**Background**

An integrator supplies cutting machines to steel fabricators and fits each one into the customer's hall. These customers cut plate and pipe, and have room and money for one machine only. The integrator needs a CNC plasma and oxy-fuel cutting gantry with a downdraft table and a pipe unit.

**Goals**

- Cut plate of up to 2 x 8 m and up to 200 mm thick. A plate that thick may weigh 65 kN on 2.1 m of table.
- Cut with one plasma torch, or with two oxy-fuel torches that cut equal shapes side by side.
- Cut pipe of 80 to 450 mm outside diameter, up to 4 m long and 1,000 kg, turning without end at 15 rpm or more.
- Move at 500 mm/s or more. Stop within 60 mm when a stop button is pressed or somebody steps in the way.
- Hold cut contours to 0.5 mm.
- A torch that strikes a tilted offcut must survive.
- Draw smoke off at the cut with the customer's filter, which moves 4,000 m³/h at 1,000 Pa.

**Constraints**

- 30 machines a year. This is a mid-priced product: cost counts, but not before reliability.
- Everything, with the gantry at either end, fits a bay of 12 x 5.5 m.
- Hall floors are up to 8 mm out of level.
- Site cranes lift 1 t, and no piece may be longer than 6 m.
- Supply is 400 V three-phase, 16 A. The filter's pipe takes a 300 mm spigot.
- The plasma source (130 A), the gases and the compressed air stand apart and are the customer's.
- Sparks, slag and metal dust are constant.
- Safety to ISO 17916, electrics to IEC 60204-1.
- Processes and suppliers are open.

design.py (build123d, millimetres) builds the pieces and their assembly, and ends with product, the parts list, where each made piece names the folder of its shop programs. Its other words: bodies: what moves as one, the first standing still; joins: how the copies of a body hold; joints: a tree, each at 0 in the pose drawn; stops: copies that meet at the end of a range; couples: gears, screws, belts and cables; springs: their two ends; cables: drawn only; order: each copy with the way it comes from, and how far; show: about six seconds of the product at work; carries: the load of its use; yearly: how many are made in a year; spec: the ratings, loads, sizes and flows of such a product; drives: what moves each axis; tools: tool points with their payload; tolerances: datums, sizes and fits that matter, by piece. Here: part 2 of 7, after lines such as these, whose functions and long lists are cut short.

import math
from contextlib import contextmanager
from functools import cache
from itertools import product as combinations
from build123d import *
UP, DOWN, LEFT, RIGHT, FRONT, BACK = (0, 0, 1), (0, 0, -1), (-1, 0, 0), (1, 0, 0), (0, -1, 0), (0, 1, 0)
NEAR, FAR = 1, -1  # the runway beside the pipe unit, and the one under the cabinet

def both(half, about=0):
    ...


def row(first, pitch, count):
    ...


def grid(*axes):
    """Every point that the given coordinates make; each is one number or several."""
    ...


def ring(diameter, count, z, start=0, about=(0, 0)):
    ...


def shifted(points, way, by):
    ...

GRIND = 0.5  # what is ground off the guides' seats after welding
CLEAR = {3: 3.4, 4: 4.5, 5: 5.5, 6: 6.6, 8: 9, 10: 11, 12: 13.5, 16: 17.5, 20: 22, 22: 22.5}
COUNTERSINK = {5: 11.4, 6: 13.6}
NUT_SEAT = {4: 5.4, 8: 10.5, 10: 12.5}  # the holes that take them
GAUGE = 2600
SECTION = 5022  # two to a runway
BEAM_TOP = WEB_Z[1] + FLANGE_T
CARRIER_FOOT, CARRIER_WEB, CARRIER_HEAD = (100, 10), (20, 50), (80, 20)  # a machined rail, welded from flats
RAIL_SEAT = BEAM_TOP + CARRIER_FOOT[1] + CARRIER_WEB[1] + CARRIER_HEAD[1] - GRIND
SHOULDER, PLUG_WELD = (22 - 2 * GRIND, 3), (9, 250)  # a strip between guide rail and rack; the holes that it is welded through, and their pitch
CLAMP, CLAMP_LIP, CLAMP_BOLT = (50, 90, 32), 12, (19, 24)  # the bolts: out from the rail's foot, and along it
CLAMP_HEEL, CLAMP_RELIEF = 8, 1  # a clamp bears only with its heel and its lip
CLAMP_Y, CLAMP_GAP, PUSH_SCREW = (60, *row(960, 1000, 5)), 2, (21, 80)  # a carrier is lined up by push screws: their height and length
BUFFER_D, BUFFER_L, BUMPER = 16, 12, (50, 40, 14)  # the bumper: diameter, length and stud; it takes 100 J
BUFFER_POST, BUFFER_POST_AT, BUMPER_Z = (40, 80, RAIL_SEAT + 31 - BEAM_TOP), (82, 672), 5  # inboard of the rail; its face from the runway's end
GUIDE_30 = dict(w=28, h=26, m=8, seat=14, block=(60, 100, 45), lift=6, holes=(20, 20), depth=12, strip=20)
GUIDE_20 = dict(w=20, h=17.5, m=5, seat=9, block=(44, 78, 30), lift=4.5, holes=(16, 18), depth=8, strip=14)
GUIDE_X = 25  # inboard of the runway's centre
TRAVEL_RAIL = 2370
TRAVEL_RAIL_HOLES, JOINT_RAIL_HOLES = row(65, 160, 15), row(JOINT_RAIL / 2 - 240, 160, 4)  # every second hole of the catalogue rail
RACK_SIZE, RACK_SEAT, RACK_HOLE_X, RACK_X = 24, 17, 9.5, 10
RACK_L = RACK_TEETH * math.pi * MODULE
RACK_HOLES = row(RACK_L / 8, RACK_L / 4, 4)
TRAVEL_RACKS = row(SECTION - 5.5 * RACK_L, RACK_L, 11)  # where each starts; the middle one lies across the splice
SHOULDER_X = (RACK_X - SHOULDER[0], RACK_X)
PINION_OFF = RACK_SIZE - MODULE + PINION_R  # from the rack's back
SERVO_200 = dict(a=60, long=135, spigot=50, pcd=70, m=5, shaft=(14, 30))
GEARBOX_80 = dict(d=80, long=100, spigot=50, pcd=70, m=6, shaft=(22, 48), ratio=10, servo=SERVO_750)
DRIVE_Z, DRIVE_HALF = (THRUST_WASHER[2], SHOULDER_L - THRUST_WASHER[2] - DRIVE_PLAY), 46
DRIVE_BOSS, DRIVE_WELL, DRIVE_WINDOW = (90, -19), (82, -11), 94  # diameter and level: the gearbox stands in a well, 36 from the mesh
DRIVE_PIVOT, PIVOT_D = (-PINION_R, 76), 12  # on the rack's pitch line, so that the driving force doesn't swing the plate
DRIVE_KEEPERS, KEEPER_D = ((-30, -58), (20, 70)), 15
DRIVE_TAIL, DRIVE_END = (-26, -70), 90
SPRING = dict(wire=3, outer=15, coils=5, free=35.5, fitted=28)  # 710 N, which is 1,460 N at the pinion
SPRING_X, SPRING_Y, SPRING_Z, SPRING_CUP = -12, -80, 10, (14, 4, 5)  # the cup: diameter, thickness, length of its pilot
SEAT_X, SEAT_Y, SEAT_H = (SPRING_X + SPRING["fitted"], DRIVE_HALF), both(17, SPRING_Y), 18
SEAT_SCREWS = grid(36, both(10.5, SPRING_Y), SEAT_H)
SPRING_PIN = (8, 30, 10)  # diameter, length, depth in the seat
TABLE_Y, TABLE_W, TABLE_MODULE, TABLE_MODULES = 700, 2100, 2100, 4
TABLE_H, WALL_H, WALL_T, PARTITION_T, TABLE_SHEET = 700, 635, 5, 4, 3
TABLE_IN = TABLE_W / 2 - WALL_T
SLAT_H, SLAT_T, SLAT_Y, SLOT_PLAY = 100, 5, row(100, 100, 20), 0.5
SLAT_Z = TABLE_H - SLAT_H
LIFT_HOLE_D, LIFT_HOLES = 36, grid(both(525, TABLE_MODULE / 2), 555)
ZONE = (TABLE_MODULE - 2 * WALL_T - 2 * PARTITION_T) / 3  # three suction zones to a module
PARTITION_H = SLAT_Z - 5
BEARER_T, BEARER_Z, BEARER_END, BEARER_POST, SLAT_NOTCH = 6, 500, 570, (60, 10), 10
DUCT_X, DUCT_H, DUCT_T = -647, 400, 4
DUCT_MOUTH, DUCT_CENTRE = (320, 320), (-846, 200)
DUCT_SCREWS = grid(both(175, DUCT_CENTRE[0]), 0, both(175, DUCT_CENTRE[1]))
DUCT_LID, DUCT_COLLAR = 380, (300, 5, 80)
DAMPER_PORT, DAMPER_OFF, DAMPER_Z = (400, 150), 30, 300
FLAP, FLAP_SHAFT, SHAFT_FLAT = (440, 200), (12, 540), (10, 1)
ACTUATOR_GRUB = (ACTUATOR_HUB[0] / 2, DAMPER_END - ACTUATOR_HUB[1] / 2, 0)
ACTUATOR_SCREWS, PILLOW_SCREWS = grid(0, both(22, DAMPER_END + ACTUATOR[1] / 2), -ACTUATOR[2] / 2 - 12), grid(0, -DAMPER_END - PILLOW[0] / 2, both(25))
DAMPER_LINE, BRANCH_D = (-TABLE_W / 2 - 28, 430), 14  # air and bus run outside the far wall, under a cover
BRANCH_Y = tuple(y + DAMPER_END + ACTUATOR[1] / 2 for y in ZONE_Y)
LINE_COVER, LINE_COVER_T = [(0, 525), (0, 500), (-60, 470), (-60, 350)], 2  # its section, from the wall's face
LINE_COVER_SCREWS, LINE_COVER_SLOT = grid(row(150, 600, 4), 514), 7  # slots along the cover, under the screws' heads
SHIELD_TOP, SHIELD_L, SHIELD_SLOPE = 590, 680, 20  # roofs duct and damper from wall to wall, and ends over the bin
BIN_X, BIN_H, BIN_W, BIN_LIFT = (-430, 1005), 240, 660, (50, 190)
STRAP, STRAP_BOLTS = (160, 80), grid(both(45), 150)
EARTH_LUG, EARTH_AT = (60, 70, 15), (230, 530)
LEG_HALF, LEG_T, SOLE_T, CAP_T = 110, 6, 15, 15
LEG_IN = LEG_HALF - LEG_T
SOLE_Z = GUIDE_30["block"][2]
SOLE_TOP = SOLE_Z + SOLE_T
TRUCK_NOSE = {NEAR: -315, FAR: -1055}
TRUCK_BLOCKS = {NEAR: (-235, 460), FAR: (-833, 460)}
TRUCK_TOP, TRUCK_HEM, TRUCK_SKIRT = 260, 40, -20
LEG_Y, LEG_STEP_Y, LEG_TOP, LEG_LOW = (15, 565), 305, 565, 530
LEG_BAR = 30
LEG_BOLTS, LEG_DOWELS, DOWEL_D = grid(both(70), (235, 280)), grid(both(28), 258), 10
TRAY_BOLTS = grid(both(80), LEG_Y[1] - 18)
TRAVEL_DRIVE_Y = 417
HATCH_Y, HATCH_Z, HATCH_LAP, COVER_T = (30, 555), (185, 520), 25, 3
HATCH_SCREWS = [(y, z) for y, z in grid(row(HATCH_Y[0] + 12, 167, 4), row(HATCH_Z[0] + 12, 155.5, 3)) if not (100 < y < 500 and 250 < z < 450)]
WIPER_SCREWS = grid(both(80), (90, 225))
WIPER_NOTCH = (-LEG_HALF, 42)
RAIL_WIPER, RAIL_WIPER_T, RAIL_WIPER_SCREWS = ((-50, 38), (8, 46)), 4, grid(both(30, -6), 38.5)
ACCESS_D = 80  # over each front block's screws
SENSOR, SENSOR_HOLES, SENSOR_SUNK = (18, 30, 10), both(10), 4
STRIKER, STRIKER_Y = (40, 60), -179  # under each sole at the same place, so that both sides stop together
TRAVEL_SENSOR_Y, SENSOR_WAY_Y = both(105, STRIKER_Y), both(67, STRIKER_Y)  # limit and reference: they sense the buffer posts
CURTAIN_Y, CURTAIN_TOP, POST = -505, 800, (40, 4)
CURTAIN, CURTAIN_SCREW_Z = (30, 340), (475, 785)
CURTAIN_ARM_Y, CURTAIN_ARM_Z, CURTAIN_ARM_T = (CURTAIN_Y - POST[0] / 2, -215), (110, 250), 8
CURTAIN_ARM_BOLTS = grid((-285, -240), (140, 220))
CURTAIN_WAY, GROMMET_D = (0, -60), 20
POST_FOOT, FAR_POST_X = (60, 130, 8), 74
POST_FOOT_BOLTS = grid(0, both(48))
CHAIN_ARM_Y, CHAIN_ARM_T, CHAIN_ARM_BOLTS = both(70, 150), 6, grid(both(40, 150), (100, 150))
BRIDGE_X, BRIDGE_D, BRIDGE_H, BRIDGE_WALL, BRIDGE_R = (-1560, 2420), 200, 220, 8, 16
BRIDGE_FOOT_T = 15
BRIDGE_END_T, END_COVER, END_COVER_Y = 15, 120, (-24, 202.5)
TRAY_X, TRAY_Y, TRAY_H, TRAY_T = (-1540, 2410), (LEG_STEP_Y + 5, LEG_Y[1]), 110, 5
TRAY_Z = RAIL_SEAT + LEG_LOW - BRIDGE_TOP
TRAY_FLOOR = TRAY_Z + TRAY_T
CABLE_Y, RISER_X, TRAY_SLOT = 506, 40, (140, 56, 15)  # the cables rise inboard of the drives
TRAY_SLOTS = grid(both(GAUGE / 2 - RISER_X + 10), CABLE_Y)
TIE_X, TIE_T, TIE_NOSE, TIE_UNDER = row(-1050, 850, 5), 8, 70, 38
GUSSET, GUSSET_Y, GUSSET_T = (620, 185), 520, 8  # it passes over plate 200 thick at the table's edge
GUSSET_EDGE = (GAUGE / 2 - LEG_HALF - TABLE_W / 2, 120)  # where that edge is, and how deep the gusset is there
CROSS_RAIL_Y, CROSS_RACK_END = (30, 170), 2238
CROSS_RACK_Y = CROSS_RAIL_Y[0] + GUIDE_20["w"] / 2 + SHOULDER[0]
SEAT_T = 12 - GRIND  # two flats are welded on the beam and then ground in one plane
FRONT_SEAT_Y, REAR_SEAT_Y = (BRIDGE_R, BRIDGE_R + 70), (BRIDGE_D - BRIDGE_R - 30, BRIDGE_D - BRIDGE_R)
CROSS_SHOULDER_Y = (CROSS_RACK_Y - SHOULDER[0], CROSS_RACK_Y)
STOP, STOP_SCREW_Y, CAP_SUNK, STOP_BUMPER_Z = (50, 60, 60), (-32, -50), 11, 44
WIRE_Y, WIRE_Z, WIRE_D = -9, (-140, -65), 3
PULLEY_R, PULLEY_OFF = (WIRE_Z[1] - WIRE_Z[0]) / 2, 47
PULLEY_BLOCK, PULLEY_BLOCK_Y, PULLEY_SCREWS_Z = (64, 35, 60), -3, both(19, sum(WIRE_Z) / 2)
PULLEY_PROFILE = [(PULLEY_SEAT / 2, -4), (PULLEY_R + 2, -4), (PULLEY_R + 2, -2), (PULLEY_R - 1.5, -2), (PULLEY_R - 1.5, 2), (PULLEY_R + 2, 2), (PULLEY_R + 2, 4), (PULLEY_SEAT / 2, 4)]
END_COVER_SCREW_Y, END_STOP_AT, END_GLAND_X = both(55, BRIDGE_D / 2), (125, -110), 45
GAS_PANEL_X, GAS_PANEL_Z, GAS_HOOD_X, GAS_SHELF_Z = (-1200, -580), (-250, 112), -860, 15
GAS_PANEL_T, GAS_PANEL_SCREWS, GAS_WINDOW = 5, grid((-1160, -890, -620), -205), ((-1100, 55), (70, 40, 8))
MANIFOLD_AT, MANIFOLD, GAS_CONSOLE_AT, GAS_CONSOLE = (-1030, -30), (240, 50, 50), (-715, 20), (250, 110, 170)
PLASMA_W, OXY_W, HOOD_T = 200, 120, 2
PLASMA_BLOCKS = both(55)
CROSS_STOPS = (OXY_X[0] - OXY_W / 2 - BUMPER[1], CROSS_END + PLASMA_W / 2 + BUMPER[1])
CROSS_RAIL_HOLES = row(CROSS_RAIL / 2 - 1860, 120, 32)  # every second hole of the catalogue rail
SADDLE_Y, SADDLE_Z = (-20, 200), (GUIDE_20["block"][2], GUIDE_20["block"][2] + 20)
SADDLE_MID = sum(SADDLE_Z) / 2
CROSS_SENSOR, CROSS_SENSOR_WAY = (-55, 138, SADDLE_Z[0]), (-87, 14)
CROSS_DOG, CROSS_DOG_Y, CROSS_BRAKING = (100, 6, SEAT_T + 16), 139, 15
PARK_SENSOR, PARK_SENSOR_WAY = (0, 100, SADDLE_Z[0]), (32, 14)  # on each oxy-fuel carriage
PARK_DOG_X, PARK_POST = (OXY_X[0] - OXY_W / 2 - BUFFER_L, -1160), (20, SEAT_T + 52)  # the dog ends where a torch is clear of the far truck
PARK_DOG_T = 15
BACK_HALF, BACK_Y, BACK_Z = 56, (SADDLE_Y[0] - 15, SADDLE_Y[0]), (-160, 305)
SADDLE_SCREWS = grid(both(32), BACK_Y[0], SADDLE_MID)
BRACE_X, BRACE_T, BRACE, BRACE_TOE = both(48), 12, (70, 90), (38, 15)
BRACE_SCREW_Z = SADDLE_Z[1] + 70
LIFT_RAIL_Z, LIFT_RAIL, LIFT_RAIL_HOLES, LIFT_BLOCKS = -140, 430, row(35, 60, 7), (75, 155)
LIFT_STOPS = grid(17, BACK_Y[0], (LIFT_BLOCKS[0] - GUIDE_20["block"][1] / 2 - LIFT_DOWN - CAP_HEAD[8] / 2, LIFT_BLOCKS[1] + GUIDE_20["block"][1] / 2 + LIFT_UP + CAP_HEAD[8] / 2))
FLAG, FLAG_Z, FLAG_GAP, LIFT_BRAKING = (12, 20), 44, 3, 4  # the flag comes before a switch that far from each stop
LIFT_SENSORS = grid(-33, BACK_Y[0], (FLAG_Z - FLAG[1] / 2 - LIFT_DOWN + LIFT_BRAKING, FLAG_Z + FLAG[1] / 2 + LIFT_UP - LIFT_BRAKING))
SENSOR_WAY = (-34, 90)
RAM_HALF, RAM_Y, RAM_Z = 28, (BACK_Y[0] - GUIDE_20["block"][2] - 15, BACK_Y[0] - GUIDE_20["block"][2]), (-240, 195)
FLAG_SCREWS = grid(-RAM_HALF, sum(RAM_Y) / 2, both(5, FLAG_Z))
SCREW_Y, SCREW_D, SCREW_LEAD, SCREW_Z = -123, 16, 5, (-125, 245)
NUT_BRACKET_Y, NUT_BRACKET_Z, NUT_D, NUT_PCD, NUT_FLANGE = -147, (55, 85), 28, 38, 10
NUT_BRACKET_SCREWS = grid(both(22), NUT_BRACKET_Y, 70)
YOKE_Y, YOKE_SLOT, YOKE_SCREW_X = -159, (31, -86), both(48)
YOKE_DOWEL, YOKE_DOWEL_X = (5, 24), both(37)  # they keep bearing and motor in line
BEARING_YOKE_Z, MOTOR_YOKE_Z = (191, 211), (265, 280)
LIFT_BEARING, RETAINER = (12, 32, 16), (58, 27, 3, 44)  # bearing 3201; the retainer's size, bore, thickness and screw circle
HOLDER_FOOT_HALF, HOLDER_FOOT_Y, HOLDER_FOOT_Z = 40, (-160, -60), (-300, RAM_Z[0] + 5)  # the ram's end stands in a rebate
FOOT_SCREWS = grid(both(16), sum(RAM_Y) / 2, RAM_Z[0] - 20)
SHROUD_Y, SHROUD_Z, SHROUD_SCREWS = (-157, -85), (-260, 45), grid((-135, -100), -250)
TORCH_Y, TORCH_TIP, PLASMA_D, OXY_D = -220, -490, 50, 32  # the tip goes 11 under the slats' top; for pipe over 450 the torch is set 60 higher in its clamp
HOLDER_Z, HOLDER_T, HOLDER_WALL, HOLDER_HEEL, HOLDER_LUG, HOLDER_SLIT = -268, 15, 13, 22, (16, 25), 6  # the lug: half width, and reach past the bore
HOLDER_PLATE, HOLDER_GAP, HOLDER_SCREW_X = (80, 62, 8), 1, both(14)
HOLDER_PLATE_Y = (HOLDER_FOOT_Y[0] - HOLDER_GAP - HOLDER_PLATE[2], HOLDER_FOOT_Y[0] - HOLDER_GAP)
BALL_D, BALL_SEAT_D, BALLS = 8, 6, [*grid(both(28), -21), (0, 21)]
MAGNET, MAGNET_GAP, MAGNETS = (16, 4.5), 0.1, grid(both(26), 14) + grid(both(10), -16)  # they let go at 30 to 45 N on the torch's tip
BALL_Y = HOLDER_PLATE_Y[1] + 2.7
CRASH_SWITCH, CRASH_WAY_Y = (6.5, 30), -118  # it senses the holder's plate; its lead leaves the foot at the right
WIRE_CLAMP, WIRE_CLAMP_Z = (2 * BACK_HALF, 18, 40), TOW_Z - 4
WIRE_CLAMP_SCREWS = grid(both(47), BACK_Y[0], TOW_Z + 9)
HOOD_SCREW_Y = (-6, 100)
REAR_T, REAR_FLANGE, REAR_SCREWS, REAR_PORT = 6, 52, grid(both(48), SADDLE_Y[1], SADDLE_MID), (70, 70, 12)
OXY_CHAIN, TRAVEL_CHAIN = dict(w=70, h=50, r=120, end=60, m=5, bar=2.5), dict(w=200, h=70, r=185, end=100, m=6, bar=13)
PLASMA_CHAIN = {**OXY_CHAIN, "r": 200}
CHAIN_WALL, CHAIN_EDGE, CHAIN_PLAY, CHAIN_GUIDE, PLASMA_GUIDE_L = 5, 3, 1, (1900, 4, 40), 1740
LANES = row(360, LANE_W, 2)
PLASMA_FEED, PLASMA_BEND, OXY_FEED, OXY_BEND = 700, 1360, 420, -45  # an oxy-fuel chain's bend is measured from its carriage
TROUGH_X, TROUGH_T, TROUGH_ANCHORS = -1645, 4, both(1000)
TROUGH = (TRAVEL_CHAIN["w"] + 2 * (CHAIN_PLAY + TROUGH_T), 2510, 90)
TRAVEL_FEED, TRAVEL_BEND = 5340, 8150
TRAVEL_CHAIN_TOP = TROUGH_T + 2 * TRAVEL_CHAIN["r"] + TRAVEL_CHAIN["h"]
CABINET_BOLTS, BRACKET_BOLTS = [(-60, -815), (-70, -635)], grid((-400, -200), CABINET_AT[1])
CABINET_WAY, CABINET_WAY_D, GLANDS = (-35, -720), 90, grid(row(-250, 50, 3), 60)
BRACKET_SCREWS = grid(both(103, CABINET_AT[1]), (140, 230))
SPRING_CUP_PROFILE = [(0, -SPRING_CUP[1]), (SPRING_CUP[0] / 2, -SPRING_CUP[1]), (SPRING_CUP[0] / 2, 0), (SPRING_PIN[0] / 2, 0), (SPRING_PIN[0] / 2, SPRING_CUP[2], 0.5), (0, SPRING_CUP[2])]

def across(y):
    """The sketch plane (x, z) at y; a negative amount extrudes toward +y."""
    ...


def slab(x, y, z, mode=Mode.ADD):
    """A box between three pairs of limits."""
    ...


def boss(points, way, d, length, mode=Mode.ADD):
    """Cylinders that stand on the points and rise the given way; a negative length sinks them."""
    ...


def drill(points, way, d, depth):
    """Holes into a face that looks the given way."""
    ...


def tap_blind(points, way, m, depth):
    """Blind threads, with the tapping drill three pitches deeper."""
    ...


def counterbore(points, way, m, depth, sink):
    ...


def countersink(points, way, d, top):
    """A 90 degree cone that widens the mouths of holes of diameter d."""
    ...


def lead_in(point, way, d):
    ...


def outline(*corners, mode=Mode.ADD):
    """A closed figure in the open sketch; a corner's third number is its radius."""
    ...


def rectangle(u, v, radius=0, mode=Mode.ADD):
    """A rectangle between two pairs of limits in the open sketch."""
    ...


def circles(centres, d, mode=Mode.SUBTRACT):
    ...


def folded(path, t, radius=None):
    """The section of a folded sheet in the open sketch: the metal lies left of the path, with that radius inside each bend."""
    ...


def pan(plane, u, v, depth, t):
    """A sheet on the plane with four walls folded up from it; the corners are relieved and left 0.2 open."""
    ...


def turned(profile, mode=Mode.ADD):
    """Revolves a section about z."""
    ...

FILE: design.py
def carrier_head(out):
    """z = 0 is the seat of guide rail and rack, ground after welding and left bare; the rack lies on the side that is out."""
    wide, t = CARRIER_HEAD
    guide = [start + y for start in row(0, TRAVEL_RAIL, 2) for y in TRAVEL_RAIL_HOLES] + [2 * TRAVEL_RAIL + y for y in JOINT_RAIL_HOLES]
    rack = [start + y for start in TRAVEL_RACKS for y in RACK_HOLES]
    with BuildPart() as head:
        slab(both(wide / 2), (0, SECTION), (GRIND - t, 0))
        slab([out * x for x in SHOULDER_X], (0, SECTION), (0, GRIND))
        drill([(-out * GUIDE_X, y, 0) for y in guide if y < SECTION], UP, 8, t - GRIND)
        drill([(out * (RACK_X + RACK_HOLE_X), y, 0) for y in rack if y < SECTION], UP, 6, t - GRIND)
    return head.part


@cache
def make_carrier_head():
    return carrier_head(1)


@cache
def make_left_carrier_head():
    return carrier_head(-1)


def shoulder(long):
    """Guide rail and rack are pushed against its flanks, which are ground with their seats."""
    (wide, t), (hole, pitch) = SHOULDER, PLUG_WELD
    count = int(long // pitch)
    with BuildPart() as strip:
        with BuildSketch():
            rectangle(both(wide / 2), (0, long))
            circles(grid(0, row((long - pitch * (count - 1)) / 2, pitch, count)), hole)
        extrude(amount=t)
    return strip.part


@cache
def make_carrier_shoulder():
    return shoulder(SECTION)


def lever_clamp(gap):
    """A lever on its heel; the rail's foot ends at x = 0, under the lip, and has that gap to the step."""
    wide, long, high = CLAMP
    with BuildPart() as clamp:
        slab((-CLAMP_LIP, wide - CLAMP_LIP), both(long / 2), (0, high))
        slab((-CLAMP_LIP, gap), both(long / 2), (0, CARRIER_FOOT[1]), Mode.SUBTRACT)
        slab((0, wide - CLAMP_LIP - CLAMP_HEEL), both(long / 2), (0, CLAMP_RELIEF), Mode.SUBTRACT)
        drill(grid(CLAMP_BOLT[0], both(CLAMP_BOLT[1]), high), UP, CLEAR[12], high)
    return clamp.part


@cache
def make_rail_clamp():
    return lever_clamp(0)


@cache
def make_carrier_clamp():
    """Its push screw bears on the carrier's web."""
    with BuildPart() as clamp:
        add(lever_clamp(CLAMP_GAP))
        drill([(CLAMP[0] - CLAMP_LIP, 0, PUSH_SCREW[0])], RIGHT, 12, CLAMP[0])
    return clamp.part


@cache
def make_end_stop():
    wide, long, high = STOP
    with BuildPart() as stop:
        slab(both(wide / 2), (-long, 0), (0, high))
        counterbore(grid(0, STOP_SCREW_Y, high), UP, 8, high, CAP_SUNK)
        tap_blind([(0, 0, STOP_BUMPER_Z)], BACK, 10, BUMPER[2] + 2)
    return stop.part


BUMPER_AT = (0, 0, RAIL_SEAT + BUMPER_Z - BEAM_TOP)


@cache
def make_buffer_post():
    """Carries a bumper; its top is what the truck's limit switch senses, 45 before the bumper is met."""
    wide, long, high = BUFFER_POST
    with BuildPart() as post:
        slab(both(wide / 2), (-long, 0), (0, high))
        tap_blind([BUMPER_AT], BACK, 10, BUMPER[2] + 2)
    return post.part


def chain_screws(chain, x, y, z, along):
    """The two screws of an energy chain's end bracket."""
    half = chain["w"] / 2 - 14
    return grid(x, both(half, y), z) if along == "x" else grid(both(half, x), y, z)


def trough(feed):
    wide, long, high = TROUGH
    middle = 2.5 * long
    with BuildPart() as channel:
        with BuildSketch(Plane.XZ):
            folded([(-wide / 2, high), (-wide / 2, 0), (wide / 2, 0), (wide / 2, high)], TROUGH_T)
        extrude(amount=long / 2, both=True)
        drill(grid(0, TROUGH_ANCHORS, TROUGH_T), UP, CLEAR[6], TROUGH_T)
        if feed:
            drill(chain_screws(TRAVEL_CHAIN, 0, TRAVEL_FEED - middle, TROUGH_T, "y"), UP, CLEAR[6], TROUGH_T)
    return channel.part


@cache
def make_chain_trough():
    return trough(feed=False)


@cache
def make_feed_trough():
    return trough(feed=True)


# ======== Table

def slat_slots(floor):
    with Locations(*grid(SLAT_Y, WALL_H)):
        Rectangle(SLAT_T + SLOT_PLAY, 2 * (WALL_H - floor), mode=Mode.SUBTRACT)


@cache
def make_table_side():
    with BuildPart() as side:
        with BuildSketch(Plane.YZ):
            rectangle((0, TABLE_MODULE), (0, WALL_H))
            slat_slots(SLAT_Z)
            circles(LIFT_HOLES, LIFT_HOLE_D)
            circles([(y % TABLE_MODULE, z) for y, z in STRAP_BOLTS], 5)
        extrude(amount=WALL_T)
    return side.part


@cache
def make_far_table_side():
    with BuildPart() as side:
        add(make_table_side())
        drill(grid(0, BRANCH_Y, DAMPER_LINE[1]), LEFT, BRANCH_D, WALL_T)
        drill([(0, y, z) for y, z in LINE_COVER_SCREWS], LEFT, 5, WALL_T)
    return side.part


@cache
def make_line_cover():
    """Keeps sparks off the dampers' air and bus line."""
    with BuildPart() as cover:
        with BuildSketch(across(TABLE_MODULE - 1)):
            folded(LINE_COVER[::-1], LINE_COVER_T)
        extrude(amount=TABLE_MODULE - 2)
        with BuildSketch(Plane.YZ):
            with Locations(*LINE_COVER_SCREWS):
                SlotOverall(LINE_COVER_SLOT, CLEAR[5])
        extrude(amount=-LINE_COVER_T, mode=Mode.SUBTRACT)
    return cover.part


def cross_wall(high, t, notch):
    with BuildPart() as wall:
        with BuildSketch(Plane.XZ):
            rectangle(both(TABLE_IN), (0, high))
            rectangle(both(DUCT_MOUTH[0] / 2, DUCT_CENTRE[0]), both(DUCT_MOUTH[1] / 2, DUCT_CENTRE[1]), 20, Mode.SUBTRACT)
            rectangle(both((BEARER_T + SLOT_PLAY) / 2), (notch, high), mode=Mode.SUBTRACT)
        extrude(amount=-t)
    return wall.part


@cache
def make_table_end():
    with BuildPart() as wall:
        add(cross_wall(WALL_H, WALL_T, BEARER_END))
        drill(DUCT_SCREWS, FRONT, 5, WALL_T)
    return wall.part


@cache
def make_table_partition():
    return cross_wall(PARTITION_H, PARTITION_T, BEARER_Z)


@cache
def make_zone_floor():
    with BuildPart() as floor:
        slab(both(TABLE_IN), both(ZONE / 2), (0, TABLE_SHEET))
    return floor.part


@cache
def make_duct_wall():
    with BuildPart() as duct:
        with BuildSketch(Plane.XZ):
            folded([(DUCT_X, TABLE_SHEET), (DUCT_X, DUCT_H), (-TABLE_IN, DUCT_H)], DUCT_T)
        extrude(amount=ZONE / 2, both=True)
        with BuildSketch(Plane.YZ.offset(DUCT_X)):
            rectangle(both(DAMPER_PORT[0] / 2), both(DAMPER_PORT[1] / 2, DAMPER_Z - FLAP[1] / 2 - 5), 15)
        extrude(amount=-DUCT_T, mode=Mode.SUBTRACT)
        drill([(DUCT_X, y, DAMPER_Z + z) for _, y, z in ACTUATOR_SCREWS + PILLOW_SCREWS], RIGHT, 4, DUCT_T)
    return duct.part


@cache
def make_slag_shield():
    """x runs down its slope."""
    with BuildPart() as shield:
        slab((0, SHIELD_L), both(ZONE / 2), (0, TABLE_SHEET))
    return shield.part


@cache
def make_damper_flap():
    """The origin is on its shaft."""
    under = -FLAP_SHAFT[0] / 2
    with BuildPart() as flap:
        with BuildSketch(Plane.XZ):
            folded([(8, under), (-DAMPER_OFF, under), (-DAMPER_OFF, -FLAP[1])], TABLE_SHEET)
        extrude(amount=FLAP[0] / 2, both=True)
    return flap.part


@cache
def make_damper_shaft():
    with BuildPart() as shaft:
        boss([(0, -FLAP_SHAFT[1] / 2, 0)], BACK, *FLAP_SHAFT)
        slab(both(SHAFT_FLAT[1], FLAP_SHAFT[0] / 2), both(SHAFT_FLAT[0] / 2, ACTUATOR_GRUB[1]), both(FLAP_SHAFT[0] / 2), Mode.SUBTRACT)
    return shaft.part


@cache
def make_bin_tub():
    with BuildPart() as tub:
        with BuildSketch(Plane.YZ.offset(BIN_X[0])):
            folded([(-BIN_W / 2, BIN_H), (-BIN_W / 2, 0), (BIN_W / 2, 0), (BIN_W / 2, BIN_H)], TABLE_SHEET)
        extrude(amount=BIN_X[1] - BIN_X[0])
    return tub.part


@cache
def make_bin_end():
    half = BIN_W / 2 - TABLE_SHEET
    with BuildPart() as end:
        with BuildSketch(Plane.YZ):
            outline((-half, BIN_H), (-half, TABLE_SHEET, 4), (half, TABLE_SHEET, 4), (half, BIN_H))
            circles([(0, BIN_LIFT[1])], BIN_LIFT[0])
        extrude(amount=TABLE_SHEET)
    return end.part


@cache
def make_slat_bearer():
    nose = WALL_T + 1
    with BuildPart() as bearer:
        with BuildSketch(Plane.YZ):
            outline((0, WALL_H), (0, BEARER_END), (nose, BEARER_END), (nose, BEARER_Z), (TABLE_MODULE - nose, BEARER_Z), (TABLE_MODULE - nose, BEARER_END),
                    (TABLE_MODULE, BEARER_END), (TABLE_MODULE, WALL_H))
            slat_slots(SLAT_Z + SLAT_NOTCH)
        extrude(amount=BEARER_T / 2, both=True)
    return bearer.part


@cache
def make_bearer_post():
    """Takes the bearer's load down to the floor."""
    wide, t = BEARER_POST
    with BuildPart() as post:
        slab(both(wide / 2), both(t / 2), (TABLE_SHEET, BEARER_Z))
    return post.part


@cache
def make_slat():
    """The notch lies over the bearer, and keeps both ends in the side walls."""
    with BuildPart() as slat:
        with BuildSketch(Plane.XZ):
            rectangle(both(TABLE_W / 2), (0, SLAT_H))
            rectangle(both((BEARER_T + SLOT_PLAY) / 2), (0, SLAT_NOTCH), mode=Mode.SUBTRACT)
        extrude(amount=SLAT_T / 2, both=True)
    return slat.part


@cache
def make_table_strap():
    with BuildPart() as strap:
        with BuildSketch(Plane.YZ):
            rectangle(both(STRAP[0] / 2), both(STRAP[1] / 2, STRAP_BOLTS[0][1]), 6)
            circles(STRAP_BOLTS, CLEAR[5])
        extrude(amount=WALL_T)
    return strap.part


@cache
def make_duct_lid():
    with BuildPart() as lid:
        with BuildSketch(Plane.XZ):
            rectangle(both(DUCT_LID / 2, DUCT_CENTRE[0]), both(DUCT_LID / 2, DUCT_CENTRE[1]), 8)
        extrude(amount=TABLE_SHEET)
        drill(DUCT_SCREWS, BACK, CLEAR[5], TABLE_SHEET)
    return lid.part


@cache
def make_duct_flange():
    with BuildPart() as flange:
        add(make_duct_lid())
        drill([(DUCT_CENTRE[0], 0, DUCT_CENTRE[1])], BACK, DUCT_COLLAR[0] - 2 * DUCT_COLLAR[1], TABLE_SHEET)
    return flange.part


def pipe(d, wall, long):
    with BuildPart() as tube:
        with BuildSketch():
            Circle(d / 2)
            Circle(d / 2 - wall, mode=Mode.SUBTRACT)
        extrude(amount=long)
    return tube.part


@cache
def make_duct_collar():
    return pipe(*DUCT_COLLAR)


@cache
def make_earth_lug():
    wide, out, t = EARTH_LUG
    with BuildPart() as lug:
        with BuildSketch():
            outline((-wide / 2, 0), (-wide / 2, -out, 15), (wide / 2, -out, 15), (wide / 2, 0))
        extrude(amount=t)
        drill([(0, wide / 2 - out, t)], UP, 12, t)
    return lug.part


# ======== Trucks and legs

def block_screws(guide, x, y, z, turned_across=False):
    a, b = guide["holes"][::-1 if turned_across else 1]
    return grid(both(a, x), both(b, y), z)


def sensor_screws(points, along):
    """The two screws of each proximity switch."""
    return [p for by in SENSOR_HOLES for p in shifted(points, along, by)]


def drive_seat(at, turn, z):
    """Where a rack drive's pivot, keepers and spring seat are screwed to the plate that carries it."""
    def moved(points):
        return [tuple((Pos(*at, z) * Rot(0, 0, turn) * Pos(p[0], p[1])).position) for p in points]
    return moved([DRIVE_PIVOT, *DRIVE_KEEPERS]), moved(SEAT_SCREWS)


def travel_sensors(side):
    return grid(-side * BUFFER_POST_AT[0], TRAVEL_SENSOR_Y, SOLE_Z)


def sole(side):
    drive = (side * (RACK_X + PINION_OFF), TRAVEL_DRIVE_Y)
    pivots, seat = drive_seat(drive, 90 - 90 * side, SOLE_TOP)
    with BuildPart() as plate:
        slab(both(LEG_IN), (TRUCK_NOSE[side], LEG_Y[1]), (SOLE_Z, SOLE_TOP))
        for y in TRUCK_BLOCKS[side]:
            drill(block_screws(GUIDE_30, -side * GUIDE_X, y, SOLE_TOP), UP, CLEAR[8], SOLE_T)
        drill([(*drive, SOLE_TOP)], UP, DRIVE_WINDOW, SOLE_T)
        slab((drive[0], side * LEG_IN), both(DRIVE_WINDOW / 2, drive[1]), (SOLE_Z, SOLE_TOP), Mode.SUBTRACT)
        drill(pivots, UP, 10, SOLE_T)
        drill(seat, UP, 6, SOLE_T)
        drill(sensor_screws(travel_sensors(side), BACK), DOWN, 3, SOLE_T)
        drill(grid(-side * BUFFER_POST_AT[0], SENSOR_WAY_Y, SOLE_Z), DOWN, 22, SOLE_T)
    return plate.part


@cache
def make_striker():
    size, long = STRIKER
    with BuildPart() as striker:
        slab(both(size / 2), both(size / 2), (-long, 0))
    return striker.part


@cache
def make_near_sole():
    return sole(NEAR)


@cache
def make_far_sole():
    return sole(FAR)


def truck_side(side, outer):
    """A side wall; the outer one has the hatch, and a skirt over the pinion."""
    low, nose = TRUCK_SKIRT if outer else TRUCK_HEM, TRUCK_NOSE[side]
    with BuildPart() as wall:
        with BuildSketch(Plane.YZ):
            outline((nose, low), (LEG_Y[1], low), (LEG_Y[1], LEG_LOW), (LEG_STEP_Y, LEG_LOW), (LEG_STEP_Y, LEG_TOP), (LEG_Y[0], LEG_TOP), (LEG_Y[0], TRUCK_TOP), (nose, TRUCK_TOP))
            if outer:
                rectangle((HATCH_Y[0] + HATCH_LAP, HATCH_Y[1] - HATCH_LAP), (HATCH_Z[0] + HATCH_LAP, HATCH_Z[1] - HATCH_LAP), 20, Mode.SUBTRACT)
                circles(HATCH_SCREWS, 5)
                circles(CURTAIN_ARM_BOLTS if side == NEAR else BRACKET_SCREWS + CHAIN_ARM_BOLTS, NUT_SEAT[10])
        extrude(amount=LEG_T / 2, both=True)
    return wall.part


@cache
def make_near_outer_wall():
    return truck_side(NEAR, outer=True)


@cache
def make_near_inner_wall():
    return truck_side(NEAR, outer=False)


@cache
def make_far_outer_wall():
    return truck_side(FAR, outer=True)


@cache
def make_far_inner_wall():
    return truck_side(FAR, outer=False)


def truck_deck(side):
    with BuildPart() as deck:
        with BuildSketch(Plane.YZ):
            folded([(LEG_Y[0], LEG_TOP - CAP_T), (LEG_Y[0], TRUCK_TOP), (TRUCK_NOSE[side], TRUCK_TOP)], LEG_T, 8)
        extrude(amount=LEG_IN, both=True)
        drill([(-side * GUIDE_X, TRUCK_BLOCKS[side][0], TRUCK_TOP)], UP, ACCESS_D, LEG_T)
        if side == FAR:
            drill([(*CABINET_WAY, TRUCK_TOP)], UP, CABINET_WAY_D, LEG_T)
            drill([(x, y, TRUCK_TOP) for x, y in CABINET_BOLTS], UP, NUT_SEAT[8], LEG_T)
            drill([(FAR_POST_X + x, CURTAIN_Y + y, TRUCK_TOP) for x, y in POST_FOOT_BOLTS], UP, 6, LEG_T)
        drill([(*CURTAIN_WAY, TRUCK_TOP)], UP, GROMMET_D, LEG_T)
    return deck.part


@cache
def make_near_deck():
    return truck_deck(NEAR)


@cache
def make_far_deck():
    return truck_deck(FAR)


def truck_end(top):
    with BuildPart() as wall:
        with BuildSketch(Plane.XZ):
            rectangle(both(LEG_IN), (SOLE_TOP, top))
            circles(WIPER_SCREWS, 6)
        extrude(amount=-LEG_T)
    return wall.part


@cache
def make_truck_nose():
    return truck_end(TRUCK_TOP - LEG_T)


@cache
def make_leg_back():
    return truck_end(LEG_LOW - CAP_T)


@cache
def make_leg_cap():
    with BuildPart() as cap:
        slab(both(LEG_IN), (LEG_Y[0], LEG_STEP_Y), (-CAP_T, 0))
        drill([(x, y, 0) for x, y in LEG_BOLTS], UP, 12, CAP_T)
        drill([(x, y, 0) for x, y in LEG_DOWELS], UP, DOWEL_D, CAP_T)
    return cap.part


@cache
def make_leg_bar():
    with BuildPart() as bar:
        slab(both(LEG_IN), (LEG_Y[1] - LEG_BAR, LEG_Y[1]), (-CAP_T, 0))
        drill([(x, y, 0) for x, y in TRAY_BOLTS], UP, 8, CAP_T)
    return bar.part


@cache
def make_leg_gusset():
    long, high = GUSSET
    with BuildPart() as gusset:
        with BuildSketch(Plane.XZ):
            outline((0, 0), (0, -high), (15, -high), (GUSSET_EDGE[0], -GUSSET_EDGE[1]), (long, -15), (long, 0))
        extrude(amount=GUSSET_T / 2, both=True)
    return gusset.part


@cache
def make_leg_hatch():
    with BuildPart() as hatch:
        with BuildSketch(Plane.YZ):
            rectangle(HATCH_Y, HATCH_Z, 6)
            circles(HATCH_SCREWS, CLEAR[5])
        extrude(amount=COVER_T / 2, both=True)
    return hatch.part


@cache
def make_truck_cover():
    """Closes a truck's end and carries the rail's wiper; its low side is the outer one."""
    with BuildPart() as cover:
        with BuildSketch(Plane.XZ):
            outline((-LEG_HALF, TRUCK_TOP, 3), (-LEG_HALF, TRUCK_HEM - 8, 3), (WIPER_NOTCH[1], TRUCK_HEM - 8, 5), (WIPER_NOTCH[1], TRUCK_SKIRT, 3), (LEG_HALF, TRUCK_SKIRT, 3), (LEG_HALF, TRUCK_TOP, 3))
            circles(WIPER_SCREWS, CLEAR[6])
            circles(RAIL_WIPER_SCREWS, 4)
        extrude(amount=COVER_T / 2, both=True)
    return cover.part


@cache
def make_drive_plate():
    """Swings on its pivot, so that the spring on its tail keeps the pinion in the rack; both faces are milled."""
    half, (tail_x, tail_y), (low, top), (boss_d, under) = DRIVE_HALF, DRIVE_TAIL, DRIVE_Z, DRIVE_BOSS
    with BuildPart() as plate:
        with BuildSketch(Plane.XY.offset(low)):
            outline((-half, -DRIVE_END, 2), (tail_x, -DRIVE_END, 2), (tail_x, tail_y, 7.5), (SPRING_X, tail_y, 4), (SPRING_X, -half - 2, 8), (half, -half - 2, 10),
                    (half, DRIVE_END - 24, 10), (half - 26, DRIVE_END, 10), (-half, DRIVE_END, 10))
        extrude(amount=top - low)
        boss([(0, 0, low)], DOWN, boss_d, low - under)
        drill([(0, 0, top)], UP, DRIVE_WELL[0], top - DRIVE_WELL[1])
        drill([(0, 0, top)], UP, GEARBOX_80["spigot"], top - under)
        lead_in((0, 0, DRIVE_WELL[1]), UP, GEARBOX_80["spigot"])
        drill([(*DRIVE_PIVOT, top)], UP, PIVOT_D, top - low)
        drill([(*at, top) for at in DRIVE_KEEPERS], UP, KEEPER_D, top - low)
        screws = ring(GEARBOX_80["pcd"], 4, under, 45)
        drill(screws, DOWN, CLEAR[6], DRIVE_WELL[1] - under)
        countersink(screws, DOWN, CLEAR[6], COUNTERSINK[6])
        drill([(-half, SPRING_Y, SPRING_Z)], LEFT, 8, half + SPRING_X)
    return plate.part


@cache
def make_spring_seat():
    with BuildPart() as seat:
        slab(SEAT_X, SEAT_Y, (0, SEAT_H))
        drill(SEAT_SCREWS, UP, CLEAR[6], SEAT_H)
        drill([(SEAT_X[0], SPRING_Y, SPRING_Z)], LEFT, SPRING_PIN[0], SEAT_X[1] - SEAT_X[0])
    return seat.part


@cache
def make_drive_spring():
    with BuildPart() as spring:
        turned([(SPRING["outer"] / 2 - SPRING["wire"], 0), (SPRING["outer"] / 2, 0), (SPRING["outer"] / 2, SPRING["fitted"]), (SPRING["outer"] / 2 - SPRING["wire"], SPRING["fitted"])])
    return spring.part


@cache
def make_spring_cup():
    """A set screw pushes it, to load the spring after fitting and to let it off again."""
    with BuildPart() as cup:
        turned(SPRING_CUP_PROFILE)
    return cup.part


def tube_section(wide, high, wall):
    RectangleRounded(wide, high, 2 * wall)
    RectangleRounded(wide - 2 * wall, high - 2 * wall, wall, mode=Mode.SUBTRACT)


def curtain_post(low):
    size, wall = POST
    with BuildPart() as post:
        with BuildSketch(Plane.XY.offset(low)):
            tube_section(size, size, wall)
        extrude(amount=CURTAIN_TOP - low)
        drill(grid(-size / 2, 0, CURTAIN_SCREW_Z), LEFT, 4, wall)
    return post.part


@cache
def make_near_curtain_post():
    return curtain_post(CURTAIN_ARM_Z[0])


@cache
def make_far_curtain_post():
    return curtain_post(TRUCK_TOP + POST_FOOT[2])


@cache
def make_curtain_arm():
    with BuildPart() as arm:
        with BuildSketch(Plane.YZ.offset(LEG_HALF)):
            rectangle(CURTAIN_ARM_Y, CURTAIN_ARM_Z, 6)
            circles(CURTAIN_ARM_BOLTS, CLEAR[10])
        extrude(amount=CURTAIN_ARM_T)
    return arm.part


@cache
def make_post_foot():
    with BuildPart() as foot:
        with BuildSketch():
            RectangleRounded(*POST_FOOT[:2], 8)
            circles(POST_FOOT_BOLTS, CLEAR[6])
        extrude(amount=POST_FOOT[2])
    return foot.part


@cache
def make_chain_arm():
    """Hangs from the far truck and tows the long energy chain."""
    under, lane = TRAVEL_CHAIN_TOP - RAIL_SEAT, TROUGH_X + GAUGE / 2
    with BuildPart() as arm:
        with BuildSketch(across(CHAIN_ARM_Y[0])):
            folded([(lane - TRAVEL_CHAIN["w"] / 2, under), (-LEG_HALF, under), (-LEG_HALF, HATCH_Z[0] - 10)], CHAIN_ARM_T, 8)
        extrude(amount=CHAIN_ARM_Y[0] - CHAIN_ARM_Y[1])
        drill([(-LEG_HALF, y, z) for y, z in CHAIN_ARM_BOLTS], RIGHT, CLEAR[10], CHAIN_ARM_T)
        drill(chain_screws(TRAVEL_CHAIN, lane, sum(CHAIN_ARM_Y) / 2, under, "y"), DOWN, 6, CHAIN_ARM_T)
    return arm.part


# ======== Bridge

def seat_holes(z):
    """The threads in the front and the rear seat, as (size, places)."""
    rail = tuple(CROSS_STOPS[0] + x for x in CROSS_RAIL_HOLES)
    rack = tuple(end - x for end in row(CROSS_RACK_END, -RACK_L, 4) for x in RACK_HOLES)
    stops = tuple(end + way * y for end, way in zip(CROSS_STOPS, (1, -1)) for y in STOP_SCREW_Y)
    return ([(5, grid(rail, CROSS_RAIL_Y[0], z)), (6, grid(rack, CROSS_RACK_Y + RACK_HOLE_X, z))],
            [(5, grid(rail, CROSS_RAIL_Y[1], z)), (8, grid(stops, CROSS_RAIL_Y[1], z))])


@cache
def make_bridge_beam():
    """Its holes give the taps room under the seats."""
    with BuildPart() as beam:
        with BuildSketch(Plane.YZ.offset(BRIDGE_X[0])):
            with Locations((BRIDGE_D / 2, -BRIDGE_H / 2)):
                tube_section(BRIDGE_D, BRIDGE_H, BRIDGE_WALL)
        extrude(amount=BRIDGE_X[1] - BRIDGE_X[0])
        for m, points in sum(seat_holes(0), []):
            drill(points, UP, CLEAR[m], BRIDGE_WALL)
    return beam.part


@cache
def make_front_rail_seat():
    """Ground and tapped once the bridge is welded, and left bare."""
    with BuildPart() as seat:
        slab(BRIDGE_X, FRONT_SEAT_Y, (0, SEAT_T))
        slab(BRIDGE_X, CROSS_SHOULDER_Y, (SEAT_T, SEAT_T + GRIND))
        for m, points in seat_holes(SEAT_T)[0]:
            drill(points, UP, m, SEAT_T)
    return seat.part


@cache
def make_rear_rail_seat():
    """Ground with the front one; its rail is set parallel by running a carriage along."""
    with BuildPart() as seat:
        slab(BRIDGE_X, REAR_SEAT_Y, (0, SEAT_T))
        for m, points in seat_holes(SEAT_T)[1]:
            drill(points, UP, m, SEAT_T)
    return seat.part


@cache
def make_bridge_shoulder():
    return shoulder(BRIDGE_X[1] - BRIDGE_X[0])

@cache
def make_bridge_end():
    """Tapped right through, so that it serves both ends."""
    with BuildPart() as end:
        with BuildSketch(Plane.YZ):
            rectangle((0, BRIDGE_D), (-BRIDGE_H, 0), BRIDGE_R)
            circles(grid(PULLEY_BLOCK_Y + PULLEY_BLOCK[1] - 12, PULLEY_SCREWS_Z), 8)
        extrude(amount=BRIDGE_END_T / 2, both=True)
        tap_blind(grid(0, END_COVER_SCREW_Y, 0), UP, 5, 10)
    return end.part


@cache
def make_bridge_foot():
    with BuildPart() as foot:
        slab(both(LEG_HALF), (LEG_Y[0], LEG_STEP_Y), (0, BRIDGE_FOOT_T))
        drill([(x, y, 0) for x, y in LEG_BOLTS], DOWN, CLEAR[12], BRIDGE_FOOT_T)
        drill([(x, y, 0) for x, y in LEG_DOWELS], DOWN, DOWEL_D, BRIDGE_FOOT_T)
    return foot.part


@cache
def make_bridge_tie():
    top, low = TRAY_Z + TRAY_H, -BRIDGE_H - TIE_UNDER
    with BuildPart() as tie:
        with BuildSketch(Plane.YZ):
            outline((TIE_NOSE, -BRIDGE_H), (TIE_NOSE, low + 20), (TIE_NOSE + 30, low), (TRAY_Y[0], low), (TRAY_Y[0], top), (BRIDGE_D, top), (BRIDGE_D, -BRIDGE_H, 4))
        extrude(amount=TIE_T / 2, both=True)
    return tie.part


@cache
def make_chain_tray():
    """The rear beam: it braces the legs and carries the cross chains and the cables."""
    top = TRAY_Z + TRAY_H
    with BuildPart() as tray:
        with BuildSketch(Plane.YZ.offset(TRAY_X[0])):
            folded([(TRAY_Y[0], top), (TRAY_Y[0], TRAY_Z), (TRAY_Y[1], TRAY_Z), (TRAY_Y[1], top)], TRAY_T)
        extrude(amount=TRAY_X[1] - TRAY_X[0])
        with BuildSketch(Plane.XY.offset(TRAY_Z)):
            with Locations(*TRAY_SLOTS):
                RectangleRounded(*TRAY_SLOT)
        extrude(amount=TRAY_T, mode=Mode.SUBTRACT)
        drill([(leg + x, y, TRAY_FLOOR) for leg in both(GAUGE / 2) for x, y in TRAY_BOLTS], UP, CLEAR[8], TRAY_T)
        drill(chain_screws(PLASMA_CHAIN, PLASMA_FEED, LANES[1], TRAY_FLOOR, "x"), UP, 5, TRAY_T)
        for lane in LANES:
            drill(chain_screws(OXY_CHAIN, OXY_FEED, lane, TRAY_FLOOR, "x"), UP, 5, TRAY_T)
        drill([(x, TRAY_Y[1], z) for x, z in GAS_PANEL_SCREWS], BACK, 5, TRAY_T)
    return tray.part


@cache
def make_cross_dog():
    long, t, high = CROSS_DOG
    with BuildPart() as dog:
        slab(both(long / 2), both(t / 2), (0, high))
    return dog.part


@cache
def make_park_dog():
    """The oxy-fuel carriages' switches sense its back, and the first one's magnet holds on to its post."""
    (face, end), (wide, top), high = PARK_DOG_X, PARK_POST, CROSS_DOG[2]
    with BuildPart() as dog:
        with BuildSketch(across(PARK_SENSOR[1])):
            outline((face - wide, 0), (end, 0), (end, high), (face, high, 4), (face, top), (face - wide, top, 4))
        extrude(amount=PARK_DOG_T / 2, both=True)
    return dog.part


def chain_guide(long):
    _, t, high = CHAIN_GUIDE
    with BuildPart() as guide:
        slab((0, long), both(t / 2), (0, high))
    return guide.part


@cache
def make_oxy_chain_guide():
    return chain_guide(CHAIN_GUIDE[0])


@cache
def make_plasma_chain_guide():
    return chain_guide(PLASMA_GUIDE_L)


@cache
def make_pulley_block():
    long, wide, high = PULLEY_BLOCK
    middle = sum(WIRE_Z) / 2
    with BuildPart() as block:
        slab((0, long), (PULLEY_BLOCK_Y, PULLEY_BLOCK_Y + wide), both(high / 2, middle))
        drill(grid(long, PULLEY_BLOCK_Y + wide - 12, PULLEY_SCREWS_Z), RIGHT, CLEAR[8], long)
        drill([(PULLEY_OFF, PULLEY_BLOCK_Y, middle)], FRONT, 10, wide)
    return block.part


@cache
def make_wire_pulley():
    with BuildPart() as pulley:
        turned(PULLEY_PROFILE)
    return pulley.part


def end_cover(side):
    """Open toward the bridge at x = 0, closed at x = side * END_COVER."""
    with BuildPart() as cover:
        plane = Plane((side * END_COVER, 0, 0), x_dir=(0, -side, 0), z_dir=(-side, 0, 0))
        pan(plane, sorted(-side * y for y in END_COVER_Y), (-BRIDGE_H - HOOD_T - 0.5, HOOD_T), END_COVER, HOOD_T)
        drill(grid(side * BRIDGE_END_T / 2, END_COVER_SCREW_Y, HOOD_T), UP, CLEAR[5], HOOD_T)
        if side == NEAR:
            drill([(END_COVER, *END_STOP_AT)], RIGHT, CLEAR[22], HOOD_T)
            drill([(END_GLAND_X, END_COVER_Y[1], END_STOP_AT[1])], BACK, 12.5, HOOD_T)
    return cover.part


@cache
def make_near_end_cover():
    return end_cover(NEAR)


@cache
def make_far_end_cover():
    return end_cover(FAR)


def lug_screws(at, size, y):
    """The two screws in the lugs below a unit."""
    return grid(both(size[0] / 2 - 10, at[0]), y, at[1] - size[2] / 2 - 10)


@cache
def make_gas_panel():
    back = TRAY_Y[1]
    with BuildPart() as panel:
        with BuildSketch(Plane.YZ.offset(GAS_PANEL_X[0])):
            folded([(back + 90, GAS_PANEL_Z[1]), (back, GAS_PANEL_Z[1]), (back, GAS_PANEL_Z[0])], GAS_PANEL_T)
        extrude(amount=GAS_PANEL_X[1] - GAS_PANEL_X[0])
        slab((GAS_HOOD_X, GAS_PANEL_X[1]), (back, back + 90), (GAS_SHELF_Z, GAS_PANEL_Z[1]), Mode.SUBTRACT)
        with BuildSketch(across(back)):
            with Locations(GAS_WINDOW[0]):
                RectangleRounded(*GAS_WINDOW[1])
        extrude(amount=-GAS_PANEL_T, mode=Mode.SUBTRACT)
        drill([(x, back, z) for x, z in GAS_PANEL_SCREWS], FRONT, CLEAR[5], GAS_PANEL_T)
        drill(lug_screws(MANIFOLD_AT, MANIFOLD, back) + lug_screws(GAS_CONSOLE_AT, GAS_CONSOLE, back), FRONT, 5, GAS_PANEL_T)
    return panel.part


# ======== Carriages and lifters

def saddle(wide, blocks):
    half, top = wide / 2 - HOOD_T, SADDLE_Z[1]
    with BuildPart() as plate:
        with BuildSketch(Plane.XY.offset(SADDLE_Z[0])):
            rectangle(both(half), SADDLE_Y, 2)
        extrude(amount=top - SADDLE_Z[0])
        for x, y in grid(blocks, CROSS_RAIL_Y):
            counterbore(block_screws(GUIDE_20, x, y, top, turned_across=True), UP, 5, top - SADDLE_Z[0], 6)
        drill(grid(BRACE_X, BRACE_TOE[0] - 8, top), UP, 6, top - SADDLE_Z[0])
        tap_blind([(x, SADDLE_Y[0], z) for x, _, z in SADDLE_SCREWS], FRONT, 8, 18)
        tap_blind(REAR_SCREWS, BACK, 6, 13)
        tap_blind(grid(-half, HOOD_SCREW_Y, SADDLE_MID), LEFT, 5, 11)
        tap_blind(grid(half, HOOD_SCREW_Y, SADDLE_MID), RIGHT, 5, 11)
    return plate.part


@cache
def make_plasma_saddle():
    drive, t = (0, CROSS_RACK_Y + PINION_OFF), SADDLE_Z[1] - SADDLE_Z[0]
    pivots, seat = drive_seat(drive, 90, SADDLE_Z[1])
    with BuildPart() as plate:
        add(saddle(PLASMA_W, PLASMA_BLOCKS))
        drill([(*drive, SADDLE_Z[1])], UP, DRIVE_WINDOW, t)
        drill(pivots, UP, 10, t)
        drill(seat, UP, 6, t)
        drill(sensor_screws([CROSS_SENSOR], RIGHT), DOWN, 3, t)
        drill([(CROSS_SENSOR_WAY[0], *CROSS_SENSOR[1:])], DOWN, CROSS_SENSOR_WAY[1], t)
    return plate.part


@cache
def make_oxy_saddle():
    t = SADDLE_Z[1] - SADDLE_Z[0]
    with BuildPart() as plate:
        add(saddle(OXY_W, (0,)))
        drill(sensor_screws([PARK_SENSOR], RIGHT), DOWN, 3, t)
        drill([(PARK_SENSOR_WAY[0], *PARK_SENSOR[1:])], DOWN, PARK_SENSOR_WAY[1], t)
    return plate.part


def yoke_screws(z):
    return grid(YOKE_SCREW_X, BACK_Y[1], sum(z) / 2)


def yoke_dowels(z):
    return grid(YOKE_DOWEL_X, BACK_Y[1], sum(z) / 2)


@cache
def make_back_plate():
    front, t = BACK_Y[0], BACK_Y[1] - BACK_Y[0]
    with BuildPart() as plate:
        with BuildSketch(across(front)):
            rectangle(both(BACK_HALF), BACK_Z, 4)
        extrude(amount=-t)
        drill(grid(0, front, tuple(LIFT_RAIL_Z + z for z in LIFT_RAIL_HOLES)), FRONT, 5, t)
        drill(LIFT_STOPS, FRONT, 8, t)
        drill(sensor_screws(LIFT_SENSORS, UP), FRONT, 3, t)
        drill(SADDLE_SCREWS, FRONT, CLEAR[8], t)
        drill(grid(BRACE_X, front, BRACE_SCREW_Z), FRONT, CLEAR[6], t)
        drill(WIRE_CLAMP_SCREWS, FRONT, CLEAR[5], t)
        drill([(SENSOR_WAY[0], front, SENSOR_WAY[1])], FRONT, 18, t)
        drill(yoke_screws(BEARING_YOKE_Z) + yoke_screws(MOTOR_YOKE_Z), BACK, CLEAR[6], t)
        drill(yoke_dowels(BEARING_YOKE_Z) + yoke_dowels(MOTOR_YOKE_Z), BACK, YOKE_DOWEL[0], t)
    return plate.part


@cache
def make_carriage_brace():
    y, z = SADDLE_Y[0], SADDLE_Z[1]
    with BuildPart() as brace:
        with BuildSketch(Plane.YZ):
            outline((y, z), (y + BRACE[0], z), (y + BRACE[0], z + BRACE_TOE[1]), (y + BRACE_TOE[0], z + BRACE_TOE[1], 5), (y + 24, z + BRACE[1], 5), (y, z + BRACE[1]))
        extrude(amount=BRACE_T / 2, both=True)
        drill([(0, BRACE_TOE[0] - 8, z + BRACE_TOE[1])], UP, CLEAR[6], BRACE_TOE[1])
        tap_blind([(0, y, BRACE_SCREW_Z)], FRONT, 6, 12)
    return brace.part


def yoke(z):
    """A bracket that straddles the ram."""
    half, end = YOKE_SLOT
    with BuildPart() as bracket:
        with BuildSketch(Plane.XY.offset(z[0])):
            outline((-BACK_HALF, BACK_Y[0]), (-BACK_HALF, YOKE_Y, 15), (BACK_HALF, YOKE_Y, 15), (BACK_HALF, BACK_Y[0]), (half, BACK_Y[0]), (half, end, 6), (-half, end, 6), (-half, BACK_Y[0]))
        extrude(amount=z[1] - z[0])
        tap_blind(grid(YOKE_SCREW_X, BACK_Y[0], sum(z) / 2), BACK, 6, 17)
        drill(grid(YOKE_DOWEL_X, BACK_Y[0], sum(z) / 2), BACK, YOKE_DOWEL[0], YOKE_DOWEL[1] / 2 + 2)
    return bracket.part


@cache
def make_bearing_yoke():
    low, top = BEARING_YOKE_Z
    with BuildPart() as bracket:
        add(yoke(BEARING_YOKE_Z))
        drill([(0, SCREW_Y, top)], UP, LIFT_BEARING[1], LIFT_BEARING[2])
        drill([(0, SCREW_Y, top)], UP, RETAINER[1], top - low)
        lead_in((0, SCREW_Y, top), UP, LIFT_BEARING[1])
        drill(ring(RETAINER[3], 4, top, 45, (0, SCREW_Y)), UP, 4, top - low)
    return bracket.part


@cache
def make_motor_yoke():
    low, top = MOTOR_YOKE_Z
    with BuildPart() as bracket:
        add(yoke(MOTOR_YOKE_Z))
        drill([(0, SCREW_Y, top)], UP, SERVO_200["spigot"], top - low)
        lead_in((0, SCREW_Y, top), UP, SERVO_200["spigot"])
        drill(ring(SERVO_200["pcd"], 4, top, 45, (0, SCREW_Y)), UP, 5, top - low)
    return bracket.part


@cache
def make_bearing_retainer():
    size, bore, t, pcd = RETAINER
    with BuildPart() as retainer:
        with BuildSketch():
            Circle(size / 2)
            Circle(bore / 2, mode=Mode.SUBTRACT)
        extrude(amount=t)
        drill(ring(pcd, 4, t, 45), UP, CLEAR[4], t)
    return retainer.part


def ram_screws():
    return [(x, RAM_Y[0], z) for middle in LIFT_BLOCKS for x, z, _ in block_screws(GUIDE_20, 0, middle, 0)]


@cache
def make_ram():
    t = RAM_Y[1] - RAM_Y[0]
    with BuildPart() as ram:
        with BuildSketch(across(RAM_Y[0])):
            rectangle(both(RAM_HALF), RAM_Z, 2)
        extrude(amount=-t)
        counterbore(ram_screws(), FRONT, 5, t, 5.5)
        drill([(x, RAM_Y[0], z) for x, _, z in NUT_BRACKET_SCREWS], FRONT, 5, t)
        tap_blind([(x, y, RAM_Z[0]) for x, y, _ in FOOT_SCREWS], DOWN, 6, 17)
        tap_blind(FLAG_SCREWS, LEFT, 4, 10)
    return ram.part


@cache
def make_lift_flag():
    """What the lifter's two limit switches sense."""
    t, high = FLAG
    with BuildPart() as flag:
        slab((-RAM_HALF - t, -RAM_HALF), (RAM_Y[0] + 1, BACK_Y[0] - SENSOR[2] - FLAG_GAP), both(high / 2, FLAG_Z))
        drill(FLAG_SCREWS, RIGHT, CLEAR[4], t)
    return flag.part


@cache
def make_nut_bracket():
    """Its screws are tightened last, with the nut run up to the bearing, so that it finds its own place."""
    low, top = NUT_BRACKET_Z
    with BuildPart() as bracket:
        slab(both(RAM_HALF + 2), (NUT_BRACKET_Y, RAM_Y[0]), NUT_BRACKET_Z)
        drill([(0, SCREW_Y, top)], UP, NUT_D, top - low)
        lead_in((0, SCREW_Y, top), UP, NUT_D)
        tap_blind(ring(NUT_PCD, 4, top, 45, (0, SCREW_Y)), UP, 5, 12)
        drill(NUT_BRACKET_SCREWS, FRONT, CLEAR[5], RAM_Y[0] - NUT_BRACKET_Y)
    return bracket.part


def on_seat(spots, y):
    """Balls or magnets, on the upright seat behind a torch."""
    return [(x, y, HOLDER_Z + z) for x, z in spots]


@cache
def make_holder_foot():
    """The holder hangs on its front face, so that nothing stands in the way of a torch that is knocked off."""
    (front, rear), (low, top), half = HOLDER_FOOT_Y, HOLDER_FOOT_Z, HOLDER_FOOT_HALF
    with BuildPart() as foot:
        slab(both(half), HOLDER_FOOT_Y, HOLDER_FOOT_Z)
        slab(both(half), (RAM_Y[0], rear), (RAM_Z[0], top), Mode.SUBTRACT)
        drill(on_seat(BALLS, front), FRONT, BALL_D + 0.1, BALL_Y + BALL_D / 2 - front)
        drill(on_seat(MAGNETS, front), FRONT, MAGNET[0] + 0.5, MAGNET[1] + MAGNET_GAP - HOLDER_GAP)
        drill([(0, front, HOLDER_Z)], FRONT, CRASH_SWITCH[0] + 0.1, CRASH_WAY_Y + 6 - front)
        drill([(half, CRASH_WAY_Y, HOLDER_Z)], RIGHT, 5.5, half)
        counterbore([(x, y, low) for x, y, _ in FOOT_SCREWS], DOWN, 6, top - low, FOOT_SCREWS[0][2] - low)
        for way in (LEFT, RIGHT):
            tap_blind([(way[0] * half, y, z) for y, z in SHROUD_SCREWS], way, 4, 10)
    return foot.part


@cache
def make_holder_plate():
    """Sits on three balls; magnets hold it until the torch strikes something."""
    wide, high, t = HOLDER_PLATE
    screws = grid(HOLDER_SCREW_X, HOLDER_PLATE_Y[1], HOLDER_Z)
    with BuildPart() as plate:
        with BuildSketch(across(HOLDER_PLATE_Y[1])):
            rectangle(both(wide / 2), both(high / 2, HOLDER_Z), 4)
        extrude(amount=t)
        drill(on_seat(BALLS, HOLDER_PLATE_Y[1]), BACK, BALL_SEAT_D, t)
        drill(screws, BACK, CLEAR[5], t)
        countersink(screws, BACK, CLEAR[5], COUNTERSINK[5])
    return plate.part


def holder_blank(bore):
    with BuildPart() as blank:
        with BuildSketch(Plane.XY.offset(HOLDER_Z - HOLDER_T / 2)):
            circles([(0, TORCH_Y)], bore + 2 * HOLDER_WALL, Mode.ADD)
            rectangle(both(HOLDER_LUG[0]), (TORCH_Y - bore / 2 - HOLDER_LUG[1], TORCH_Y), 3)
            rectangle(both(HOLDER_HEEL), (TORCH_Y, HOLDER_PLATE_Y[0]), 2)
            circles([(0, TORCH_Y)], bore)
        extrude(amount=HOLDER_T)
    return blank.part


def holder_screw(bore):
    return (HOLDER_LUG[0], TORCH_Y - bore / 2 - HOLDER_LUG[1] + 9, HOLDER_Z)


def torch_holder(bore):
    """A slit clamp, screwed to the holder plate."""
    (half, reach), screw = HOLDER_LUG, holder_screw(bore)
    with BuildPart() as holder:
        add(holder_blank(bore))
        slab(both(HOLDER_SLIT / 2), (TORCH_Y - bore / 2 - reach, TORCH_Y), both(HOLDER_T / 2, HOLDER_Z), Mode.SUBTRACT)
        drill([screw], RIGHT, CLEAR[5], half)
        drill(shifted([screw], LEFT, 2 * half), LEFT, 5, half)
        tap_blind(grid(HOLDER_SCREW_X, HOLDER_PLATE_Y[0], HOLDER_Z), BACK, 5, 14)
    return holder.part


@cache
def make_plasma_holder():
    return torch_holder(PLASMA_D)


@cache
def make_oxy_holder():
    return torch_holder(OXY_D)


@cache
def make_ram_shroud():
    half, (front, rear), (low, top) = HOLDER_FOOT_HALF + HOOD_T, SHROUD_Y, SHROUD_Z
    with BuildPart() as shroud:
        with BuildSketch(Plane.XY.offset(low)):
            folded([(-half, rear), (-half, front), (half, front), (half, rear)], HOOD_T)
        extrude(amount=top - low)
        slab(both(half), (front, front + 4 * HOOD_T), (low, HOLDER_FOOT_Z[1] + 0.5), Mode.SUBTRACT)
        drill([(half, y, z) for y, z in SHROUD_SCREWS], RIGHT, CLEAR[4], 2 * half)
    return shroud.part


def wire_block():
    long, deep, high = WIRE_CLAMP
    slab(both(long / 2), (BACK_Y[1], BACK_Y[1] + deep), both(high / 2, WIRE_CLAMP_Z))
    drill([(x, BACK_Y[1], z) for x, _, z in WIRE_CLAMP_SCREWS], FRONT, 5, deep)
